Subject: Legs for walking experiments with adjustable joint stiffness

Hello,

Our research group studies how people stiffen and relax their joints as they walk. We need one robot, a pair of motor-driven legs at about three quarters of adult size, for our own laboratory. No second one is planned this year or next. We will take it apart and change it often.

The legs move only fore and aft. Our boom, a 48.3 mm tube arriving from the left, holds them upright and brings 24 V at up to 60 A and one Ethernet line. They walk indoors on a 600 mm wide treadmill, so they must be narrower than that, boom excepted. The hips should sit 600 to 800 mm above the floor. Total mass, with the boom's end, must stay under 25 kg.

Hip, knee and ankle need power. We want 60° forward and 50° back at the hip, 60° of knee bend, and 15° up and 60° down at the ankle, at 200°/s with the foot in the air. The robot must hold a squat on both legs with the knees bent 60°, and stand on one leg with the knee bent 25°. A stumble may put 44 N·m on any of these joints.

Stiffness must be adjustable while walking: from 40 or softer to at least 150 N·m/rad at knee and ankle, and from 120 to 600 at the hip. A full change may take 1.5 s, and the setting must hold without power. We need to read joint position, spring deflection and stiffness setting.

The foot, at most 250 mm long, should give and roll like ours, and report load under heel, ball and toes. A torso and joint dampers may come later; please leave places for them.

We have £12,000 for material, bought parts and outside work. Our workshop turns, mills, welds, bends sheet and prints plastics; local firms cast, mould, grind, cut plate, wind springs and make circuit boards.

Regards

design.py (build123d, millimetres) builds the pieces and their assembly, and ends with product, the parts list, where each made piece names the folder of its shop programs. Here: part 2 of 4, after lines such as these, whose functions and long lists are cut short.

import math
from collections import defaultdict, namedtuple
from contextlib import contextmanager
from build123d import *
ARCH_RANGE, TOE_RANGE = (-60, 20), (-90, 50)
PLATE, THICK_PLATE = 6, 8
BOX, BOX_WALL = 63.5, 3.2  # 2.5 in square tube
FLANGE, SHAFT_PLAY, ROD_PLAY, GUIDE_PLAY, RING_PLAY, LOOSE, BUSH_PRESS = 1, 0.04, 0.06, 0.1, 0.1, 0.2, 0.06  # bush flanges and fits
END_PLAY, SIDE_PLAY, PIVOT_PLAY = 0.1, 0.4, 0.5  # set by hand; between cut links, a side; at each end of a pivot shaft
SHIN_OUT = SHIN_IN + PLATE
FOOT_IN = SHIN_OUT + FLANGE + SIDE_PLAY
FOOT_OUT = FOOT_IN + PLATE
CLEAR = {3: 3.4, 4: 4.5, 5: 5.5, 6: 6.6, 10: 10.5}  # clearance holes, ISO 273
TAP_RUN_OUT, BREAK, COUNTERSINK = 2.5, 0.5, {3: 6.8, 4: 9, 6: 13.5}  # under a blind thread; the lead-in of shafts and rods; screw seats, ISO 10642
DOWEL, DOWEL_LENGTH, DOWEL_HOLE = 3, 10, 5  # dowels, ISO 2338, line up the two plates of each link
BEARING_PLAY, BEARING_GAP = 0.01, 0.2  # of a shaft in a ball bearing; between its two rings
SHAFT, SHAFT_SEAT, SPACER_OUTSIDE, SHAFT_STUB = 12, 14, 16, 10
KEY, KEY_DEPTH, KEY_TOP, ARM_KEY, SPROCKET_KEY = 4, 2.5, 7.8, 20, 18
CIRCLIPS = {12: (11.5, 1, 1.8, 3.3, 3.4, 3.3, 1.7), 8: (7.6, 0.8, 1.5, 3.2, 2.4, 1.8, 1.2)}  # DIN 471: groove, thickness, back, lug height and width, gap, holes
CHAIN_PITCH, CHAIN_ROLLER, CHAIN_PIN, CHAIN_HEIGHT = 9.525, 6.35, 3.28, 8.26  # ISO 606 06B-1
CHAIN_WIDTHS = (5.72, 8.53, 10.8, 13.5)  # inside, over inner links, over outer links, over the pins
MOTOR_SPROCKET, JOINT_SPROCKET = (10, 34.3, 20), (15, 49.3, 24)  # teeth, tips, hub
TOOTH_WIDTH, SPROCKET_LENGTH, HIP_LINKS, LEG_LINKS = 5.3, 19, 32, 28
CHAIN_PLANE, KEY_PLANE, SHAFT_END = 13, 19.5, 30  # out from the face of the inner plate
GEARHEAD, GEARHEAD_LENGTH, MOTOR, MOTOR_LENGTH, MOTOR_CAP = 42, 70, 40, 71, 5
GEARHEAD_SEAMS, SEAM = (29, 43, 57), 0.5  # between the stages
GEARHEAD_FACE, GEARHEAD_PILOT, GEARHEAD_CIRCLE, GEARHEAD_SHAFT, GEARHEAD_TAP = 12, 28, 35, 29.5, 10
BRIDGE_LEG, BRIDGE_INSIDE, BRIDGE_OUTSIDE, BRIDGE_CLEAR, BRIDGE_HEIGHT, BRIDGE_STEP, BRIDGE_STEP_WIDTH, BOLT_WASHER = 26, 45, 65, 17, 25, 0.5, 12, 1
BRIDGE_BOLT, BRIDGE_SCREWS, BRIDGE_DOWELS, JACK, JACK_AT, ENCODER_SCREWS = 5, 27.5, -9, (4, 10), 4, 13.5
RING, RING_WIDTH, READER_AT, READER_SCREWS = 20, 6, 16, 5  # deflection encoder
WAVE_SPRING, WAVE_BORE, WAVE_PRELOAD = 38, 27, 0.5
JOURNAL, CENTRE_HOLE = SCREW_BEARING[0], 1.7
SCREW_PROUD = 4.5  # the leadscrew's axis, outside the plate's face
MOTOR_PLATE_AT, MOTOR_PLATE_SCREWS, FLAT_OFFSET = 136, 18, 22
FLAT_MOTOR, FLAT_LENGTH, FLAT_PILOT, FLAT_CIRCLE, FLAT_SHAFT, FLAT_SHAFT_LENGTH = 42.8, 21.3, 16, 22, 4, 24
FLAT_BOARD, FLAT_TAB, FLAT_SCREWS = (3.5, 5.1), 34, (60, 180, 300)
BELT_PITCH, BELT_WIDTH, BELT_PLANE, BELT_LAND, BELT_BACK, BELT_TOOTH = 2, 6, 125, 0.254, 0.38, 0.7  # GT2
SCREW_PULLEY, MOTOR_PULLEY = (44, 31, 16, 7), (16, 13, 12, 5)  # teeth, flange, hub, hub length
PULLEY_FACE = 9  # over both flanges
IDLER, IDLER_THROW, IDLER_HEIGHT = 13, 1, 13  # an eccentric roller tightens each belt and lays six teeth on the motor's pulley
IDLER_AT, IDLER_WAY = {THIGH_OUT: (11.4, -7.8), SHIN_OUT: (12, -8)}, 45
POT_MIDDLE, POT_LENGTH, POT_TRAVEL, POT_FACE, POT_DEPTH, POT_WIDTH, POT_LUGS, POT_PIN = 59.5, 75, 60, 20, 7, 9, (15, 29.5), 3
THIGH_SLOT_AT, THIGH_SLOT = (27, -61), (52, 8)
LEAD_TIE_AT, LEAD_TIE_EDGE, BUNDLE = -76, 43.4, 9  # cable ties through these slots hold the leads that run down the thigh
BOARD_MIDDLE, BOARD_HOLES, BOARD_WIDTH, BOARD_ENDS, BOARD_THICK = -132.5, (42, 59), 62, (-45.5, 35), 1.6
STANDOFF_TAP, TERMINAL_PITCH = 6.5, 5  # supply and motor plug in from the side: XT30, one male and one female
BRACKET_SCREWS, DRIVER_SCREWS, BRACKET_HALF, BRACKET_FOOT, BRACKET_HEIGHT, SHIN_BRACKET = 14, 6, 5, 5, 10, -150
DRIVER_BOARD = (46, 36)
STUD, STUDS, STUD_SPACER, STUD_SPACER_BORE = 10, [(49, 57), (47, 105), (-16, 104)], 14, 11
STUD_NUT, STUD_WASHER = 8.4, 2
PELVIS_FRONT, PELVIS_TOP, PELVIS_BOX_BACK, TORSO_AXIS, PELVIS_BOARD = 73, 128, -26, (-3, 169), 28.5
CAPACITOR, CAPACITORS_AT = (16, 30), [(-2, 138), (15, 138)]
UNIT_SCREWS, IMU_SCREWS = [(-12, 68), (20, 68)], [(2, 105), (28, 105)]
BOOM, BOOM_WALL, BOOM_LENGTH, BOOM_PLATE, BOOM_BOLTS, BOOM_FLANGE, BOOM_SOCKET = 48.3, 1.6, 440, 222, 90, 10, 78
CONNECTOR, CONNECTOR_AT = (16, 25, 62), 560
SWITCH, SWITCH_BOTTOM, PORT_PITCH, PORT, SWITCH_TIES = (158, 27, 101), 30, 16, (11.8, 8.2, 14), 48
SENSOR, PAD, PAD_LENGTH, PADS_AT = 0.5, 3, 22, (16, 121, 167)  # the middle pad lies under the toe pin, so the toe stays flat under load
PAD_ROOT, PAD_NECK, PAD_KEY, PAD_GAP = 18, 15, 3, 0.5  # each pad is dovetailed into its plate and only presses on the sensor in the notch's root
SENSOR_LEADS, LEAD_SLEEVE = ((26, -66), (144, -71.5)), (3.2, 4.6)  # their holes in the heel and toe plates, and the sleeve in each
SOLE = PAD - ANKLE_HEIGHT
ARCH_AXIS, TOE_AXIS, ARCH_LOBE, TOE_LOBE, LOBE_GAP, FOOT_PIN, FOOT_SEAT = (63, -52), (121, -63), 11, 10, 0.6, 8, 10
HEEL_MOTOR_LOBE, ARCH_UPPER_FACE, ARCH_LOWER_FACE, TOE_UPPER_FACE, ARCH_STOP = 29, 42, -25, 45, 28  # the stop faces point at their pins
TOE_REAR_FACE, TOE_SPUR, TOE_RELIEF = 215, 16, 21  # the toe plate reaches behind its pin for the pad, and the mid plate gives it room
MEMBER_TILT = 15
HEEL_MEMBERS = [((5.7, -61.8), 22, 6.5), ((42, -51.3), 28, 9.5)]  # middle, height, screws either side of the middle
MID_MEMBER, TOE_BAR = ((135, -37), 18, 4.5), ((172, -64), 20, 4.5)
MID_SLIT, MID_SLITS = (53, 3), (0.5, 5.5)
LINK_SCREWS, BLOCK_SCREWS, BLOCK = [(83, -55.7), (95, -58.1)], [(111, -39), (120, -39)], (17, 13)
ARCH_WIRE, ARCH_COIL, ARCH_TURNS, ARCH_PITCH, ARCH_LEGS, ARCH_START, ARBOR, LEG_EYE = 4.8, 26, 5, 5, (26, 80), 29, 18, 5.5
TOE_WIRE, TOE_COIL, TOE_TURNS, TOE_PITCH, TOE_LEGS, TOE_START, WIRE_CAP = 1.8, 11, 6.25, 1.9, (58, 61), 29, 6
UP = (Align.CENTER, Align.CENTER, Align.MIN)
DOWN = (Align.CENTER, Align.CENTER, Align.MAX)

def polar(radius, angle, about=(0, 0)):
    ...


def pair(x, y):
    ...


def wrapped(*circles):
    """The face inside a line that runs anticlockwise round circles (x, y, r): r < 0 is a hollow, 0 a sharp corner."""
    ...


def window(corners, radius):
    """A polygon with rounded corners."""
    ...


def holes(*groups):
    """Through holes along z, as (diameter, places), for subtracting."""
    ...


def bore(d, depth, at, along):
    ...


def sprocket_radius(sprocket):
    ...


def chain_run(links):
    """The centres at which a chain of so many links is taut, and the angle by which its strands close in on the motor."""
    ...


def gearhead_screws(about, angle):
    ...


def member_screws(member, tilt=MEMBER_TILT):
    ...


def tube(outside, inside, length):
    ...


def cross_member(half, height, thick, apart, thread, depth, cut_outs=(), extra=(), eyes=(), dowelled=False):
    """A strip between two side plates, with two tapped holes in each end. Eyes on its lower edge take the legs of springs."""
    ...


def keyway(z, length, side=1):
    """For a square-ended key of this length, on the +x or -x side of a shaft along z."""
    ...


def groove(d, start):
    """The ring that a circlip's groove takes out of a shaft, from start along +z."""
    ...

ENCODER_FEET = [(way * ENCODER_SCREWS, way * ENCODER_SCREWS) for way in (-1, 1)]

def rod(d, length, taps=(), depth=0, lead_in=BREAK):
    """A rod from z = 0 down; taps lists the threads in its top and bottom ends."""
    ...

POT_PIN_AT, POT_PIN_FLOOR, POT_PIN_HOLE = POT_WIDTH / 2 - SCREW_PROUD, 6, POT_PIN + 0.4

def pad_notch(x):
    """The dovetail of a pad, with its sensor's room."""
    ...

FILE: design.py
def make_toe_plate():
    spur = polar(TOE_SPUR, TOE_REAR_FACE, TOE_AXIS)
    with BuildPart() as plate:
        with BuildSketch():
            add(wrapped((*TOE_AXIS, 0), (*spur, 0), (spur[0], SOLE, 0), (177.5, SOLE + 11.5, 11.5), (166, -59, 5), (*polar(27, TOE_UPPER_FACE - TOE_RANGE[1], TOE_AXIS), 0)))
            with Locations(TOE_AXIS):
                Circle(TOE_LOBE)
            add([pad_notch(x) for x in PADS_AT[1:]], mode=Mode.SUBTRACT)
        extrude(amount=PLATE / 2, both=True)
        add(holes((FOOT_PIN, [TOE_AXIS]), (CLEAR[3], member_screws(TOE_BAR, 0)), (CLEAR[4], SENSOR_LEADS[1:])), mode=Mode.SUBTRACT)
    return plate.part


def make_arch_link():
    with BuildPart() as link:
        with BuildSketch():
            add(wrapped((*ARCH_AXIS, 9), (*TOE_AXIS, 9)))
        extrude(amount=PLATE / 2, both=True)
        add(holes((FOOT_SEAT, [ARCH_AXIS, TOE_AXIS]), (3, LINK_SCREWS)), mode=Mode.SUBTRACT)
    return link.part


def arch_leg_height(member):
    """Where the arch springs' legs cross a tilted cross member, from its middle."""
    across = polar(1, 90 + MEMBER_TILT)
    return sum((a - m) * c for a, m, c in zip(ARCH_AXIS, member[0], across)) - ARCH_COIL / 2


def leg_eye(left, right, y):
    """Round the holes of spring legs from left to right, and up into their member."""
    return wrapped((left, y, LEG_EYE), (right, y, LEG_EYE), (right + LEG_EYE, 0, 0), (left - LEG_EYE, 0, 0)) if left < right else wrapped((left, y, LEG_EYE), (left, y + 6, LEG_EYE))


def make_rear_heel_member():
    _, height, apart = HEEL_MEMBERS[0]
    return cross_member(FOOT_IN, height, THICK_PLATE, apart, 4, 11, [window([(-23, -6), (23, -6), (23, 6), (-23, 6)], 4)], dowelled=True)


def make_front_heel_member():
    _, height, apart = HEEL_MEMBERS[1]
    legs = pair(ARCH_START, arch_leg_height(HEEL_MEMBERS[1]))
    return cross_member(FOOT_IN, height, THICK_PLATE, apart, 4, 11, extra=[(ARCH_WIRE + LOOSE, legs), (16, pair(11, 0))], eyes=[leg_eye(x, x, y) for x, y in legs], dowelled=True)


def make_mid_member():
    x, y = ARCH_START - ARCH_TURNS * ARCH_PITCH, arch_leg_height(MID_MEMBER)
    (length, width), eye = MID_SLIT, (ARCH_WIRE + LOOSE) / 2
    slots = [wrapped(*[(end * (length - width) / 2, height, width / 2) for end in (-1, 1)]) for height in MID_SLITS] + [wrapped((-x, y, eye), (x, y, eye))]
    return cross_member(SHIN_OUT, MID_MEMBER[1], PLATE, MID_MEMBER[2], 3, 7, slots, eyes=[leg_eye(-x, x, y)])


def make_toe_bar():
    legs = pair(TOE_START - TOE_TURNS * TOE_PITCH, TOE_AXIS[1] - TOE_COIL / 2 - TOE_BAR[0][1])
    return cross_member(FOOT_IN, TOE_BAR[1], PLATE, TOE_BAR[2], 3, 7, extra=[(TOE_WIRE + LOOSE, legs), (CLEAR[4], [(0, 0)])])


def make_spring_block():
    """Holds the upright leg of a toe spring; y = 0 lies on the mid plate."""
    apart = (BLOCK_SCREWS[1][0] - BLOCK_SCREWS[0][0]) / 2
    with BuildPart() as block:
        with BuildSketch():
            Rectangle(*BLOCK, align=(Align.CENTER, Align.MIN))
        extrude(amount=THICK_PLATE / 2, both=True)
        add(holes((TOE_WIRE + LOOSE, [(0, SHIN_OUT - TOE_START)])) + [bore(3, BLOCK[1], (x, 0, 0), (0, 1, 0)) for x in (-apart, apart)], mode=Mode.SUBTRACT)
    return block.part


FOOT_PIN_GROOVE, FOOT_PIN_HALF = FOOT_OUT + SIDE_PLAY, FOOT_OUT + 3


def make_foot_pin():
    with BuildPart() as pin:
        Cylinder((FOOT_PIN - SHAFT_PLAY) / 2, 2 * FOOT_PIN_HALF)
        chamfer(pin.edges().filter_by(GeomType.CIRCLE), BREAK)
        add([groove(FOOT_PIN, FOOT_PIN_GROOVE), groove(FOOT_PIN, -FOOT_PIN_GROOVE - CIRCLIPS[FOOT_PIN][1] - RING_PLAY)], mode=Mode.SUBTRACT)
    return pin.part


ARBOR_LENGTH = BOX - 0.5


def make_arch_arbor():
    return tube(ARBOR, FOOT_PIN + LOOSE, ARBOR_LENGTH)


def torsion_spring(wire, coil, turns, pitch, legs, hand):
    """Wound anticlockwise from (0, -coil / 2), up z for hand = 1 and down for -1; the first leg comes along +x."""
    height, end = hand * turns * pitch, 360 * turns
    with BuildPart() as spring:
        with BuildSketch(Plane.XZ):
            with Locations((coil / 2, height / 2)):
                SlotCenterToCenter(abs(height), wire + 0.04, rotation=90)
        revolve(axis=Axis.Z)
        add(bore(wire, legs[0], (0, -coil / 2, 0), (-1, 0, 0)))
        add(bore(wire, legs[1], (*polar(coil / 2, end - 90), height), (*polar(1, end), 0)))
    return spring.part


def make_right_hand_arch_spring():
    return torsion_spring(ARCH_WIRE, ARCH_COIL, ARCH_TURNS, ARCH_PITCH, ARCH_LEGS, 1)


def make_left_hand_arch_spring():
    return torsion_spring(ARCH_WIRE, ARCH_COIL, ARCH_TURNS, ARCH_PITCH, ARCH_LEGS, -1)


def make_right_hand_toe_spring():
    return torsion_spring(TOE_WIRE, TOE_COIL, TOE_TURNS, TOE_PITCH, TOE_LEGS, 1)


def make_left_hand_toe_spring():
    return torsion_spring(TOE_WIRE, TOE_COIL, TOE_TURNS, TOE_PITCH, TOE_LEGS, -1)


def make_sole_pad():
    """Seen from the side, with the plate's edge on y = 0. Its shoulders land on that edge before the sensor is overloaded."""
    half = [(PAD_LENGTH / 2, -PAD), (PAD_LENGTH / 2, -PAD_GAP), (PAD_NECK / 2, -PAD_GAP), (PAD_ROOT / 2, PAD_KEY)]
    with BuildPart() as pad:
        with BuildSketch():
            Polygon(*half, *[(-x, y) for x, y in half[::-1]], align=None)
        extrude(amount=PLATE / 2, both=True)
    return pad.part


# ================================================================ bought: fasteners and bushes
def socket(flats, depth, top):
    with BuildPart(mode=Mode.PRIVATE) as key:
        with BuildSketch(Plane.XY.offset(top)):
            RegularPolygon(flats / 2, 6, major_radius=False)
        extrude(amount=-depth)
    return key.part


def screw(d, length, head, key):
    """head: the corners (r, z) of its half section, from the shank up to the top."""
    with BuildPart() as part:
        with BuildSketch(Plane.XZ):
            Polygon((0, -length), (0.39 * d, -length), (d / 2, 0.12 * d - length), *head, (0, head[-1][1]), align=None)
        revolve(axis=Axis.Z)
        add(socket(*key, head[-1][1]), mode=Mode.SUBTRACT)
    return part.part


def make_cap_screw(d, length):
    head, key = {3: (2.75, 2.5), 5: (4.25, 4)}[d]
    return screw(d, length, [(d / 2, 0), (head, 0), (head, 0.9 * d), (head - 0.08 * d, d)], (key, 0.53 * d))


def make_button_screw(d, length):
    return screw(d, length, [(d / 2, 0), (0.95 * d, 0), (0.95 * d, 0.1 * d), (0.76 * d, 0.36 * d), (0.42 * d, 0.55 * d)], ({3: 2, 4: 2.5}[d], 0.35 * d))


def make_countersunk_screw(d, length):
    return screw(d, length, [(d / 2, -0.62 * d), (1.12 * d, 0)], (2 * d / 3, 0.4 * d))


def make_set_screw(d, length):
    return screw(d, length, [(d / 2, 0)], (d / 2, d / 2))


def make_tapping_screw():
    return screw(2.9, 9.5, [(1.45, 0), (2.75, 0), (2.75, 1.4), (1.8, 2.4)], (1.6, 1.2))


def hexagon(flats, height, hole=0, shank=(0, 0)):
    with BuildPart() as part:
        with BuildSketch():
            RegularPolygon(flats / 2, 6, major_radius=False)
        extrude(amount=height)
        if hole:
            add(bore(hole, min(height, 8.4), (0, 0, height), (0, 0, -1)), mode=Mode.SUBTRACT)
        if shank[0]:
            Cylinder(shank[0] / 2, shank[1], align=DOWN)
    return part.part


def make_stud_nut():
    return hexagon(16, STUD_NUT, STUD)


def make_flange_bolt():
    return hexagon(16, 6.4, shank=(STUD, 30))


def make_stud_washer():
    return tube(20, CLEAR[STUD], STUD_WASHER)


def make_bolt_washer():
    return tube(10, 5.3, BOLT_WASHER)


def make_dowel():
    with BuildPart() as dowel:
        Cylinder(DOWEL / 2, DOWEL_LENGTH, align=UP)
        chamfer(dowel.edges().filter_by(GeomType.CIRCLE), 0.3)
    return dowel.part


def make_stud(length):
    return rod(STUD, length)


def make_standoff(height, male):
    with BuildPart() as standoff:
        add(hexagon(5.5, height, shank=(3, male)))
        add(bore(3, STANDOFF_TAP, (0, 0, height), (0, 0, -1)), mode=Mode.SUBTRACT)
    return standoff.part


def make_circlip(d):
    root, thick, back, lug, wide, gap, hole = CIRCLIPS[d]
    inner, across = root / 2, (gap + wide) / 2
    with BuildPart() as ring:
        with BuildSketch() as flat:
            with Locations((0, 0.2 * back)):
                Circle(inner + 0.8 * back)
            with Locations(*pair(across, -0.6 * inner)):
                Rectangle(wide, inner + lug, align=(Align.CENTER, Align.MAX))
            Circle(inner + lug, mode=Mode.INTERSECT)
            Circle(inner, mode=Mode.SUBTRACT)
            Rectangle(gap, inner + 2 * lug, align=(Align.CENTER, Align.MAX), mode=Mode.SUBTRACT)
            fillet(flat.vertices(), 0.15 * back)
            with Locations(*pair(across, -math.sqrt((inner + lug - hole) ** 2 - across**2))):
                Circle(hole / 2, mode=Mode.SUBTRACT)
        extrude(amount=thick)
    return ring.part


def make_key(length):
    with BuildPart() as key:
        Box(length, KEY, KEY, align=UP)
    return key.part


def ball_row(sizes, gap=0, play=0):
    bore_d, _, outside, width = sizes
    return Pos(0, 0, -width / 2) * Cylinder((bore_d + 3 * outside) / 8 + gap, 0.4 * width + play, mode=Mode.PRIVATE)


def make_inner_ring(sizes):
    """A ball bearing's rings go down from z = 0."""
    with BuildPart() as ring:
        Cylinder(sizes[1] / 2, sizes[3], align=DOWN)
        add(ball_row(sizes))
        add(holes((sizes[0], [(0, 0)])), mode=Mode.SUBTRACT)
    return ring.part


def make_outer_ring(sizes, flange=0):
    with BuildPart() as ring:
        Cylinder(sizes[2] / 2, sizes[3], align=DOWN)
        chamfer(ring.edges().sort_by(Axis.Z)[0], 0.3)
        if flange:
            Cylinder(flange / 2, FLANGE, align=DOWN)
        add([*holes((sizes[1] + 2 * BEARING_GAP, [(0, 0)])), ball_row(sizes, BEARING_GAP, 4 * BEARING_PLAY)], mode=Mode.SUBTRACT)
    return ring.part


def make_bush(inside, outside, length, flange=0):
    """Plain bush, oversize for its H7 seat; a flange stands on z = 0 and the body goes down."""
    with BuildPart() as bush:
        Cylinder((outside + BUSH_PRESS) / 2, length - FLANGE * bool(flange), align=DOWN)
        chamfer(bush.edges().sort_by(Axis.Z)[0], BREAK)
        if flange:
            Cylinder(flange / 2, FLANGE, align=UP)
        add(holes((inside + 0.04, [(0, 0)])), mode=Mode.SUBTRACT)
    return bush.part


def make_wave_spring(mechanism):
    """Crest-to-crest flat wire, four waves a turn."""
    step = (mechanism.spring - 0.8) / mechanism.turns
    with BuildPart() as spring:
        add(tube(WAVE_SPRING, WAVE_BORE, mechanism.spring))
        gaps = []
        for k in range(mechanism.turns):
            for angle in (45 * (k % 2), 45 * (k % 2) + 90):
                across = Plane((0, 0, 0.4 + (k + 0.5) * step), x_dir=(*polar(1, angle), 0), z_dir=(*polar(1, angle - 90), 0)).offset(-WAVE_SPRING)
                lens = Wire([Edge.make_three_point_arc((-9, 0), (0, way * (step - mechanism.strip) / 2), (9, 0)) for way in (-1, 1)])
                gaps.append(Solid.extrude(across * Face(lens), across.z_dir * 2 * WAVE_SPRING))
        add(gaps, mode=Mode.SUBTRACT)
    return spring.part


# ================================================================ bought: drives
def make_gearhead_face():
    """The mounting face lies on z = 0; the motor runs down from it."""
    with BuildPart() as face:
        Cylinder(GEARHEAD / 2, GEARHEAD_FACE, align=DOWN)
        Cylinder((GEARHEAD_PILOT - SHAFT_PLAY) / 2, 2, align=UP)
        chamfer(face.edges().sort_by(Axis.Z)[-1], BREAK)
        Cylinder(SPACER_OUTSIDE / 2 + 1, 2, align=UP, mode=Mode.SUBTRACT)
        add(holes((SHAFT + 0.04, [(0, 0)])) + [bore(4, GEARHEAD_TAP, (x, y, 0), (0, 0, -1)) for x, y in gearhead_screws((0, 0), 0)], mode=Mode.SUBTRACT)
    return face.part


def make_gearmotor_case():
    with BuildPart() as case:
        with Locations((0, 0, -GEARHEAD_FACE)):
            Cylinder(GEARHEAD / 2, GEARHEAD_LENGTH - GEARHEAD_FACE, align=DOWN)
        chamfer(case.edges().sort_by(Axis.Z)[0], 0.8)
        with BuildSketch(*[Plane.XY.offset(-z) for z in GEARHEAD_SEAMS]):
            Circle(GEARHEAD / 2)
            Circle(GEARHEAD / 2 - SEAM, mode=Mode.SUBTRACT)
        extrude(amount=SEAM, mode=Mode.SUBTRACT)
        with Locations((0, 0, -GEARHEAD_LENGTH)):
            Cylinder(MOTOR / 2, MOTOR_LENGTH - MOTOR_CAP, align=DOWN)
    return case.part


MOTOR_END, MOTOR_TAGS, TAG_LENGTH = GEARHEAD_LENGTH + MOTOR_LENGTH, 13, 6


def make_motor_cap():
    with BuildPart() as cap:
        with Locations((0, 0, -MOTOR_END)):
            Cylinder(MOTOR / 2, MOTOR_CAP, align=UP)
            chamfer(cap.edges().sort_by(Axis.Z)[0], 1)
            Cylinder(6.5, 1.5, align=DOWN)
            Cylinder(2, 12, align=DOWN)
            with Locations((0, -MOTOR_TAGS), (0, MOTOR_TAGS)):
                Box(2.8, 0.8, TAG_LENGTH, align=DOWN)
            with PolarLocations(16, 4, start_angle=45):
                Cylinder(1.6, 3, align=UP, mode=Mode.SUBTRACT)  # the holes for a brake or an encoder
            with PolarLocations(12.5, 2):
                Box(6, 8, SEAM, align=UP, mode=Mode.SUBTRACT)  # brush covers
    return cap.part


MAGNET, MAGNET_SEAT = (6, 2.5), 1


def make_gearhead_shaft():
    """Its collar stops the sprocket's spacer, and the mouth of its centre hole centres the encoder's magnet."""
    with BuildPart() as shaft:
        with Locations((0, 0, 0.1 - GEARHEAD_FACE)):
            Cylinder((SHAFT - 0.02) / 2, GEARHEAD_SHAFT + GEARHEAD_FACE - 0.1, align=UP)
        chamfer(shaft.edges().sort_by(Axis.Z)[-1], BREAK)
        with Locations((0, 0, END_PLAY)):
            Cylinder(SPACER_OUTSIDE / 2, FLANGE, align=UP)
        add([keyway(KEY_PLANE, SPROCKET_KEY), bore(MAGNET[0] + 0.06, MAGNET_SEAT, (0, 0, GEARHEAD_SHAFT), (0, 0, -1))], mode=Mode.SUBTRACT)
    return shaft.part


SPROCKET_SCREW_AT = 5.6


def make_sprocket(sizes, keys):
    """Teeth about z = 0, hub up; a gap and the first keyway point along +x, the set screw along +y."""
    (teeth, tips, hub), seat = sizes, 0.505 * CHAIN_ROLLER
    with BuildPart() as sprocket:
        with BuildSketch(Plane.XY.offset(-TOOTH_WIDTH / 2)):
            Circle(tips / 2)
            with PolarLocations(sprocket_radius(sizes), teeth):
                add(wrapped((0, 0, seat), (4, -5.4, 0), (4, 5.4, 0)), mode=Mode.SUBTRACT)
        extrude(amount=TOOTH_WIDTH)
        Cylinder((hub - BEARING_PLAY) / 2, SPROCKET_LENGTH - TOOTH_WIDTH / 2, align=UP)
        chamfer(sprocket.edges().sort_by(Axis.Z)[-1], BREAK)
        add(holes((SHAFT, [(0, 0)])), mode=Mode.SUBTRACT)
        chamfer(sprocket.edges().filter_by(GeomType.CIRCLE).filter_by(lambda e: abs(e.radius - SHAFT / 2) < 0.01), BREAK)
        with PolarLocations(KEY_TOP / 2, keys):
            Box(KEY_TOP, KEY, 3 * SPROCKET_LENGTH, mode=Mode.SUBTRACT)
        add(bore(4, hub, (0, 0, SPROCKET_SCREW_AT), (0, 1, 0)), mode=Mode.SUBTRACT)
        if sizes is JOINT_SPROCKET:
            with PolarLocations(15.5, 5, start_angle=180):
                Cylinder(3, 2 * TOOTH_WIDTH, mode=Mode.SUBTRACT)  # lightening
    return sprocket.part


def chain_pins(links, gap):
    """The pins round the joint's sprocket, at the origin with a tooth gap at the angle gap, and the motor's along +x."""
    (centres, slope), pins = chain_run(links), []
    wheels = [((0, 0), JOINT_SPROCKET, 90 - slope), ((centres, 0), MOTOR_SPROCKET, slope - 90)]  # with the angle at which the chain runs on
    strand = centres * math.cos(math.radians(slope)) / CHAIN_PITCH
    s = (gap - wheels[0][2]) / 360 * JOINT_SPROCKET[0] % 1
    for (middle, sprocket, start), (*_, end) in zip(wheels, wheels[::-1]):
        step, radius = 360 / sprocket[0], sprocket_radius(sprocket)
        wrap = (end - start) % 360 / step
        while s < wrap + strand and len(pins) < links:
            pins.append(polar(max(s - wrap, 0) * CHAIN_PITCH, end + 90, polar(radius, start + min(s, wrap) * step, middle)))
            s += 1
        s -= wrap + strand
    return pins


def make_chain(links, gap):
    pins = chain_pins(links, gap)
    spans = [wrapped((*a, CHAIN_HEIGHT / 2 - 0.02 * (k % 2)), (*b, CHAIN_HEIGHT / 2 - 0.02 * (k % 2))) for k, (a, b) in enumerate(zip(pins, pins[1:] + pins[:1]))]
    with BuildPart() as chain:
        for faces, inside, outside in ((spans[::2], *CHAIN_WIDTHS[:2]), (spans[1::2], *CHAIN_WIDTHS[1:3])):
            add([Solid.extrude(Pos(0, 0, side * inside / 2) * f, (0, 0, side * (outside - inside) / 2)) for f in faces for side in (-1, 1)])
        with Locations(*pins):
            Cylinder(CHAIN_ROLLER / 2, CHAIN_WIDTHS[0])
            Cylinder(CHAIN_PIN / 2, CHAIN_WIDTHS[3])
    return chain.part


def make_flat_stator():
    """Flange on z = 0, with the winding and its circuit board above; the board's tab points along +x."""
    with BuildPart() as stator:
        Cylinder((FLAT_PILOT - SHAFT_PLAY) / 2, 1.5, align=DOWN)
        chamfer(stator.edges().sort_by(Axis.Z)[0], BREAK)
        Cylinder(15, FLAT_LENGTH - 3, align=UP)
        with BuildSketch(Plane.XY.offset(FLAT_BOARD[0])):
            Circle(FLAT_MOTOR / 2)
            Rectangle(FLAT_TAB, 28, align=(Align.MIN, Align.CENTER))
        extrude(amount=FLAT_BOARD[1] - FLAT_BOARD[0])
        add(holes((FLAT_SHAFT + 0.04, [(0, 0)])) + [bore(3, 5, (*polar(FLAT_CIRCLE / 2, a), 0), (0, 0, 1)) for a in FLAT_SCREWS], mode=Mode.SUBTRACT)
    return stator.part


def make_flat_rotor():
    with BuildPart() as rotor:
        with Locations((0, 0, FLAT_LENGTH)):
            Cylinder(FLAT_MOTOR / 2, FLAT_LENGTH - FLAT_BOARD[1] - 0.8, align=DOWN)
            chamfer(rotor.edges().sort_by(Axis.Z)[-1], 1)
        Cylinder(FLAT_MOTOR / 2 - 3, FLAT_LENGTH - 2.9, align=UP, mode=Mode.SUBTRACT)
        with Locations((0, 0, -FLAT_SHAFT_LENGTH)):
            Cylinder((FLAT_SHAFT - 0.02) / 2, FLAT_SHAFT_LENGTH + FLAT_LENGTH, align=UP)
    return rotor.part


PLUG, PLUG_PITCH = (9.6, 18, 20), 4.2


def make_motor_plug():
    """Eight-way 4.2 mm socket with its latched plug in it."""
    with BuildPart() as plug:
        Box(*PLUG, align=UP)
        with Locations((PLUG[0] / 2, 0, 8)):
            Box(2.4, 4, 10, align=UP)
    return plug.part


def pitch_radius(pulley):
    return pulley[0] * BELT_PITCH / (2 * math.pi)


def set_screw_height(sizes, thread):
    return sizes[3] - thread / 2 - 0.5


def pulley(sizes, shaft, thread):
    """The hub's end lies on z = 0; a groove and the set screw point along +x."""
    teeth, flange, hub, hub_length = sizes
    tips = pitch_radius(sizes) - BELT_LAND
    with BuildPart() as part:
        with BuildSketch(Plane.XY.offset(hub_length)):
            Circle(tips)
            with PolarLocations(tips, teeth):
                Rectangle(2 * BELT_TOOTH + 0.1, 1.3, mode=Mode.SUBTRACT)
        extrude(amount=PULLEY_FACE)
        Cylinder(hub / 2, hub_length, align=UP)
        with Locations((0, 0, hub_length), (0, 0, hub_length + PULLEY_FACE - 1)):
            Cylinder(flange / 2, 1, align=UP)
        add(holes((shaft, [(0, 0)])) + [bore(thread, hub, (0, 0, set_screw_height(sizes, thread)), (1, 0, 0))], mode=Mode.SUBTRACT)
    return part.part


def make_screw_pulley():
    return pulley(SCREW_PULLEY, JOURNAL, 4)


def make_motor_pulley():
    return pulley(MOTOR_PULLEY, FLAT_SHAFT, 3)


IDLER_BORE, IDLER_FROM = 7, MOTOR_PLATE_AT - THICK_PLATE / 2 - BELT_PLANE - BELT_WIDTH / 2


def make_idler_hub():
    """Its screw lies on the z axis and its roller off it along +x; a spanner turns it by the hexagon."""
    with BuildPart() as hub:
        Cylinder(3, 2, align=UP)
        with Locations((IDLER_THROW, 0, 2)):
            Cylinder(IDLER_BORE / 2 + 0.8, IDLER_FROM - LOOSE - 2, align=UP)
            Cylinder((IDLER_BORE - SHAFT_PLAY) / 2, IDLER_HEIGHT - 2, align=UP)
        with Locations((IDLER_THROW, 0, IDLER_FROM + BELT_WIDTH + LOOSE)):
            add(hexagon(8, IDLER_HEIGHT - IDLER_FROM - BELT_WIDTH - LOOSE))
        add(holes((3.2, [(0, 0)])), mode=Mode.SUBTRACT)
    return hub.part


def make_idler_roller():
    return tube(IDLER, IDLER_BORE, BELT_WIDTH)


def belt_wheels(face):
    """Pitch circles of the motor's pulley, the two leadscrews' and the idler, which runs on the belt's back."""
    screws = [(0, side * (face + SCREW_PROUD), pitch_radius(SCREW_PULLEY)) for side in (1, -1)]
    return [(FLAT_OFFSET, 0, pitch_radius(MOTOR_PULLEY)), *screws, (*IDLER_AT[face], -IDLER / 2 - BELT_BACK)]


def belt_teeth(face):
    """Place and heading of each tooth along the pitch line."""
    line = wrapped(*belt_wheels(face)).outer_wire()
    count = round(line.length / BELT_PITCH)
    return [(line @ (k / count), line % (k / count)) for k in range(count)]


def make_belt(face):
    flanks = [(-0.45, BELT_LAND), (-0.45, BELT_LAND + BELT_TOOTH), (0.45, BELT_LAND + BELT_TOOTH), (0.45, BELT_LAND)]
    inside = Wire.make_polygon([p + t * x + Vector(-t.Y, t.X) * y for p, t in belt_teeth(face) for x, y in flanks])
    with BuildPart() as belt:
        with BuildSketch():
            add(Face(wrapped(*[(x, y, r + BELT_BACK) for x, y, r in belt_wheels(face)]).outer_wire(), [inside]))
        extrude(amount=BELT_WIDTH / 2, both=True)
    return belt.part


# ================================================================ bought: sensors and electronics
def make_potentiometer():
    """Lies on the plate, z = 0, along y; the slot of its pin faces -x."""
    with BuildPart() as pot:
        with Locations((POT_FACE, 0, 0)):
            Box(POT_DEPTH, POT_LENGTH, POT_WIDTH, align=(Align.MIN, Align.CENTER, Align.MIN))
        with Locations((POT_FACE + 1, 0, POT_WIDTH / 2)):
            Box(4, POT_TRAVEL + 9, POT_WIDTH - 2, align=(Align.MIN, Align.CENTER, Align.CENTER), mode=Mode.SUBTRACT)
            Box(4, POT_TRAVEL + 4, POT_PIN + 0.4, mode=Mode.SUBTRACT)
        lugs = [(POT_LUGS[0], end * POT_LUGS[1]) for end in (-1, 1)]
        with Locations(*[(x + 1, y) for x, y in lugs]):
            Box(9, 7, 1, align=UP)
        add(holes((3.2, lugs)), mode=Mode.SUBTRACT)
    return pot.part


def make_potentiometer_slider():
    with BuildPart() as slider:
        with Locations((POT_FACE + 1.1, 0, POT_WIDTH / 2)):
            Box(3.8, 8, POT_WIDTH - 2.2, align=(Align.MIN, Align.CENTER, Align.CENTER))
        add(bore(POT_PIN, POT_FACE + 2 - POT_PIN_FLOOR, (POT_PIN_FLOOR, 0, POT_WIDTH / 2), (1, 0, 0)))
    return slider.part


def make_encoder_ring():
    return tube(RING, SHAFT, RING_WIDTH)


READER_LENGTH, READER_HEIGHT, ENCODER_HEIGHT, ENCODER_SOCKET = 18, 8, 6.6, 6


def make_encoder_reader():
    with BuildPart() as reader:
        Box(READER_LENGTH, 2 * (READER_AT - RING / 2 - 0.6), READER_HEIGHT, align=UP)
        add(holes((3.2, pair(READER_SCREWS, 0))), mode=Mode.SUBTRACT)
    return reader.part


def make_encoder_board():
    """On two feet, with its chip facing down and its socket up."""
    with BuildPart() as board:
        with Locations(*ENCODER_FEET):
            Cylinder(3, ENCODER_HEIGHT, align=UP)
        with Locations((0, 0, ENCODER_HEIGHT)):
            Box(2 * ENCODER_SCREWS + 7, 2 * ENCODER_SCREWS + 7, BOARD_THICK, align=DOWN)
            Box(5.3, 6.2, BOARD_THICK + 2, align=DOWN)
            Box(5, 14, ENCODER_SOCKET, align=UP)
        add(holes((3.2, ENCODER_FEET)), mode=Mode.SUBTRACT)
    return board.part


def make_magnet():
    with BuildPart() as magnet:
        Cylinder(MAGNET[0] / 2, MAGNET[1], align=UP)
    return magnet.part


DRIVER_PLUG_AT = (12, 16)


def make_driver():
    """Lies on z = 0 and runs along +y from its two screws."""
    with BuildPart() as driver:
        with Locations((0, -4, 0)):
            Box(*DRIVER_BOARD, BOARD_THICK, align=(Align.CENTER, Align.MIN, Align.MIN))
        with Locations((0, 9, BOARD_THICK)):
            Box(24, 9, 3, align=UP)
        add(holes((3.2, pair(DRIVER_SCREWS, 0))), mode=Mode.SUBTRACT)
    return driver.part


def make_capacitor():
    with BuildPart() as can:
        Cylinder(CAPACITOR[0] / 2, CAPACITOR[1], align=UP)
        fillet(can.edges().sort_by(Axis.Z)[-1], 1.5)
    return can.part


PORTS = [(k - 3.5) * PORT_PITCH for k in range(8)]


def make_network_switch():
    """Stands on z = 0 with its eight RJ45 sockets up."""
    with BuildPart() as switch:
        Box(*SWITCH, align=UP)
        fillet(switch.edges().filter_by(Axis.Z), 2)
        with Locations((0, -SWITCH[1] / 2, SWITCH[2] - 22), (0, SWITCH[1] / 2, SWITCH[2] - 22)):
            Box(SWITCH[0], SEAM, 2 * SEAM, mode=Mode.SUBTRACT)  # the crease of its cover
        with Locations(*[(x, 0, SWITCH[2]) for x in PORTS]):
            Box(*PORT, align=DOWN, mode=Mode.SUBTRACT)
        with Locations(*[(end * SWITCH[0] / 2, 0, 14 + 5 * k) for end in (-1, 1) for k in range(8)]):
            Box(2, 15, 2, mode=Mode.SUBTRACT)  # vents
    return switch.part


BOOT = 30


def make_patch_plug():
    with BuildPart() as plug:
        Box(*PORT, align=DOWN)
        Box(12.2, 14, 16, align=UP)
        fillet(plug.edges().filter_by(Axis.Z).group_by(Axis.Z)[-1], 3)
        with Locations((0, 0, 16)):
            Cone(5.8, 3.2, BOOT - 16, align=UP)
    return plug.part


def cable_tie(rounds, corners):
    """Drawn tight round circles and then corners; its head hangs under the lowest two corners."""
    hugs, (one, other, *_) = rounds + [(*p, 0.02) for p in corners], sorted(corners, key=lambda p: p[1])
    with BuildPart() as tie:
        with BuildSketch():
            add(wrapped(*[(x, y, r + 1.2) for x, y, r in hugs]))
            add(wrapped(*hugs), mode=Mode.SUBTRACT)
            with Locations(((one[0] + other[0]) / 2, one[1] - 0.5)):
                Rectangle(7, 5, align=(Align.CENTER, Align.MAX))
        extrude(amount=1.8, both=True)
    return tie.part


def make_switch_tie():
    """Round the switch and the two front studs' spacers."""
    front, top = PELVIS_FRONT + SWITCH[1], SWITCH_BOTTOM + SWITCH[2]
    return cable_tie([(*p, STUD_SPACER / 2) for p in STUDS[1::-1]], [(PELVIS_FRONT, SWITCH_BOTTOM), (front, SWITCH_BOTTOM), (front, top), (PELVIS_FRONT, top)])


def make_boom_tie():
    return cable_tie([(0, 0, BOOM / 2)], pair(CONNECTOR[0] / 2, -BOOM / 2 - CONNECTOR[1]))


MOTOR_TIE_AT, MOTOR_LEADS = 68, 6


def make_motor_tie():
    """Round an ankle's motor and its two leads."""
    return cable_tie([(0, 0, MOTOR / 2)], pair(MOTOR_LEADS / 2, -MOTOR / 2 - MOTOR_LEADS))


def make_wire_cap():
    """Pushed over the tip of a toe spring."""
    with BuildPart() as cap:
        Cylinder(2.5, WIRE_CAP + 1.5, align=UP)
        fillet(cap.edges().sort_by(Axis.Z)[-1], 1.5)
        Cylinder(TOE_WIRE / 2, WIRE_CAP, align=UP, mode=Mode.SUBTRACT)
    return cap.part


LEAD_TIE_SLOT = THIGH_SLOT_AT[0] + THIGH_SLOT[1] / 2
BUNDLE_AT = (LEAD_TIE_SLOT + LEAD_TIE_EDGE) / 2


def make_lead_tie():
    """Round the edge of a thigh plate, whose inside lies on x = 0, and the leads on its face. Its head lies on that edge, clear of the hip's carriage."""
    return cable_tie([(PLATE + BUNDLE / 2, -BUNDLE_AT, BUNDLE / 2)], [(PLATE, -LEAD_TIE_SLOT), (0, -LEAD_TIE_SLOT), (0, -LEAD_TIE_EDGE), (PLATE, -LEAD_TIE_EDGE)])


def make_supply_connector():
    """Two like halves, mated along z, each with its two cable entries."""
    with BuildPart() as connector:
        Box(*CONNECTOR[:2], CONNECTOR[2] / 2)
        with BuildSketch():
            with Locations((0, -CONNECTOR[1] / 5), (0, CONNECTOR[1] / 5)):
                RectangleRounded(CONNECTOR[0] - 3, CONNECTOR[1] / 2 - 1, 3)
        extrude(amount=CONNECTOR[2] / 2, both=True)
    return connector.part


UNIT_PITCH = UNIT_SCREWS[1][0] - UNIT_SCREWS[0][0]
UNIT, IMU = (60, 54, 18), (34, 16, 8)

UNIT_AT, IMU_AT = [((a[0] + b[0]) / 2, a[1]) for a, b in (UNIT_SCREWS, IMU_SCREWS)]


def make_boxed_unit():
    """Computer or fuse block, held from behind by two M3 screws."""
    with BuildPart() as unit:
        with BuildSketch():
            RectangleRounded(*UNIT[:2], 3)
        extrude(amount=UNIT[2])
        add([bore(3, 7, (x, y, 0), (0, 0, 1)) for x, y in pair(UNIT_PITCH / 2, 0)], mode=Mode.SUBTRACT)
    return unit.part


def make_inertial_unit():
    with BuildPart() as unit:
        Box(*IMU, align=UP)
        add(holes((3.2, pair((IMU_SCREWS[1][0] - IMU_SCREWS[0][0]) / 2, 0))), mode=Mode.SUBTRACT)
    return unit.part


def make_force_sensor():
    with BuildPart() as sensor:
        Box(PAD_ROOT, PLATE, SENSOR)
    return sensor.part


BOOM_SCREW_AT, BOOM_BOSS = 58, 40


def make_boom_flange():
    """Tube clamp for 48.3 tube; the bolts lie along y, the set screw's boss along -y."""
    bolts = [(0, -BOOM_BOLTS / 2), (0, BOOM_BOLTS / 2)]
    with BuildPart() as flange:
        with BuildSketch():
            add(wrapped((*bolts[0], 19), (0, 0, 38), (*bolts[1], 19), (0, 0, 38)))
        extrude(amount=BOOM_FLANGE)
        Cylinder(30, BOOM_SOCKET, align=UP)
        add(bore(26, BOOM_BOSS, (0, 0, BOOM_SCREW_AT), (0, -1, 0)))
        add([bore(BOOM + 0.4, BOOM_SOCKET, (0, 0, BOOM_FLANGE), (0, 0, 1)), bore(STUD, BOOM_BOSS, (0, 0, BOOM_SCREW_AT), (0, -1, 0))], mode=Mode.SUBTRACT)
        add(holes((CLEAR[STUD], bolts)), mode=Mode.SUBTRACT)
    return flange.part


# ================================================================ putting it together
class Frame:
    """Axes of a link or joint: x and y in the side view, and o across the leg, outward."""

    def __init__(self, origin, x, y, o):
        self.origin, self.x, self.y, self.o = map(Vector, (origin, x, y, o))

    def way(self, x, y, o=0):
        return self.x * x + self.y * y + self.o * o

    def toward(self, angle):
        return self.way(*polar(1, angle))

    def at(self, x=0, y=0, o=0):
        return self.origin + self.way(x, y, o)

    def moved(self, x=0, y=0, turn=0):
        return Frame(self.at(x, y), self.toward(turn), self.toward(turn + 90), self.o)

    def flipped(self, x, y):
        return Frame(self.origin, self.x * x, self.y * y, self.o)

    def flat(self, o):
        """The place of a plate that is drawn in this frame."""
        return lying(self.at(o=o), self.x, self.y)


def lying(at, x, y):
    return Location(Plane(at, x_dir=x, z_dir=x.cross(y)))


def along(at, z, x=None):
    return Location(Plane(at, x_dir=x, z_dir=z))


def numbers(vector):
    return [round(v, 4) for v in vector]


Port = namedtuple("Port", "body at out across pitch", defaults=[0])  # where leads end: they leave along out, their poles pitch apart along across


class Robot:
    """Collects each copy's place and body, and the joins, joints and steps of assembly as they come."""

    def __init__(self):
        self.places, self.bodies, self.lists, self.steps = defaultdict(list), defaultdict(list), defaultdict(list), [[]]
        self.bodies["pelvis"] = []

    def copies(self, piece, shape):
        return [place * shape for place in self.places[piece]]

    def copy(self, piece, body, place):
        self.places[piece].append(place)
        self.bodies[body].append(name := f"{piece}-{len(self.places[piece])}")
        return name

    def step(self, names, way, travel):
        """They come from way; a list of moves in its place is their path out, and a word is how they are laid in place."""
        if isinstance(way, str):
            self.steps[-1].append({"put": names, "in_place": way})
        elif isinstance(way, list):
            self.steps[-1].append({"put": names, "path": [numbers(move) for move in way]})
        else:
            self.steps[-1].append({"put": names, "from": numbers(way), "travel": travel} if way is not None else {"put": names})

    def put(self, piece, body, place, way=None, travel=60):
        """One copy, or a list of them that go in together."""
        names = [self.copy(piece, body, p) for p in (place if isinstance(place, list) else [place])]
        self.step(names, way, travel)
        return names if isinstance(place, list) else names[0]

    def dowels(self, body, floors, out, *held):
        """Pressed in from out, each with its inner end at one of floors."""
        for dowel in self.screws("Dowel", body, floors, out, 20):
            for name in held:
                self.join(dowel, name, "press")

    def bearing(self, kind, fixed, turning, at, out, seat, way):
        """Both rings reach in from the point at, against out; the outer one is pressed into seat from way."""
        rings = [self.copy(f"{kind} bearing {ring} ring", body, along(at, out)) for ring, body in (("outer", fixed), ("inner", turning))]
        self.step(rings, way, 30)
        self.join(rings[0], seat, "press")
        return rings

    def screws(self, piece, body, heads, out, travel=40):
        return self.put(piece, body, [along(p, out) for p in heads], out, travel)

    @contextmanager
    def group(self, name, way=None, travel=60):
        self.steps.append([])
        yield
        steps = self.steps.pop()
        self.steps[-1].append({"group": name, "steps": steps})
        self.step(["@" + name], way, travel)

    def join(self, a, b, how):
        self.lists["joins"].append([a, b, how])

    def joint(self, name, kind, on, moves, at, axis, limits=None, **more):
        limits = {"range": [round(v, 2) for v in limits]} if limits else {}
        self.lists["joints"].append({"name": name, "type": kind, "on": on, "moves": moves, "at": numbers(at), "axis": numbers(axis), **limits, **more})

    def stop(self, joint, at, a, b):
        self.lists["stops"].append({"joint": joint, "at": round(at, 2), "between": [a, b]})

    def spring(self, copy, one, other):
        self.lists["springs"].append({"copy": copy, "from": [one[0], numbers(one[1])], "to": [other[0], numbers(other[1])]})

    def bushed(self, piece, body, frame, o, seats, out, bush="Joint bush"):
        """A side plate with its bushes pressed in from the side out."""
        plate = self.put(piece, body, frame.flat(o))
        for name in self.put(bush, body, [along(frame.at(*p, o) + out * (PLATE / 2), out) for p in seats], out, 20):
            self.join(name, plate, "press")
        return plate


PITCH = Vector(-1, 0, 0)  # about it, a link that hangs down swings forward
MOTOR_RPM, MOTOR_RATED = 7580, 0.177  # N m at 5.8 A
GEAR_RATIO, GEAR_EFFICIENCY, GEAR_RATED, GEAR_PEAK = 113, 0.72, 15, 22.5  # N m at the gearhead's shaft
CHAIN_RATIO, CHAIN_EFFICIENCY = JOINT_SPROCKET[0] / MOTOR_SPROCKET[0], 0.9  # with the joint's bushes
FLAT_RPM, FLAT_RATED, FLAT_PEAK, SCREW_EFFICIENCY = 5250, 0.083, 0.17, 0.35  # N m at 2.3 A and at 5 A; greased thread, ball bearings and belt together
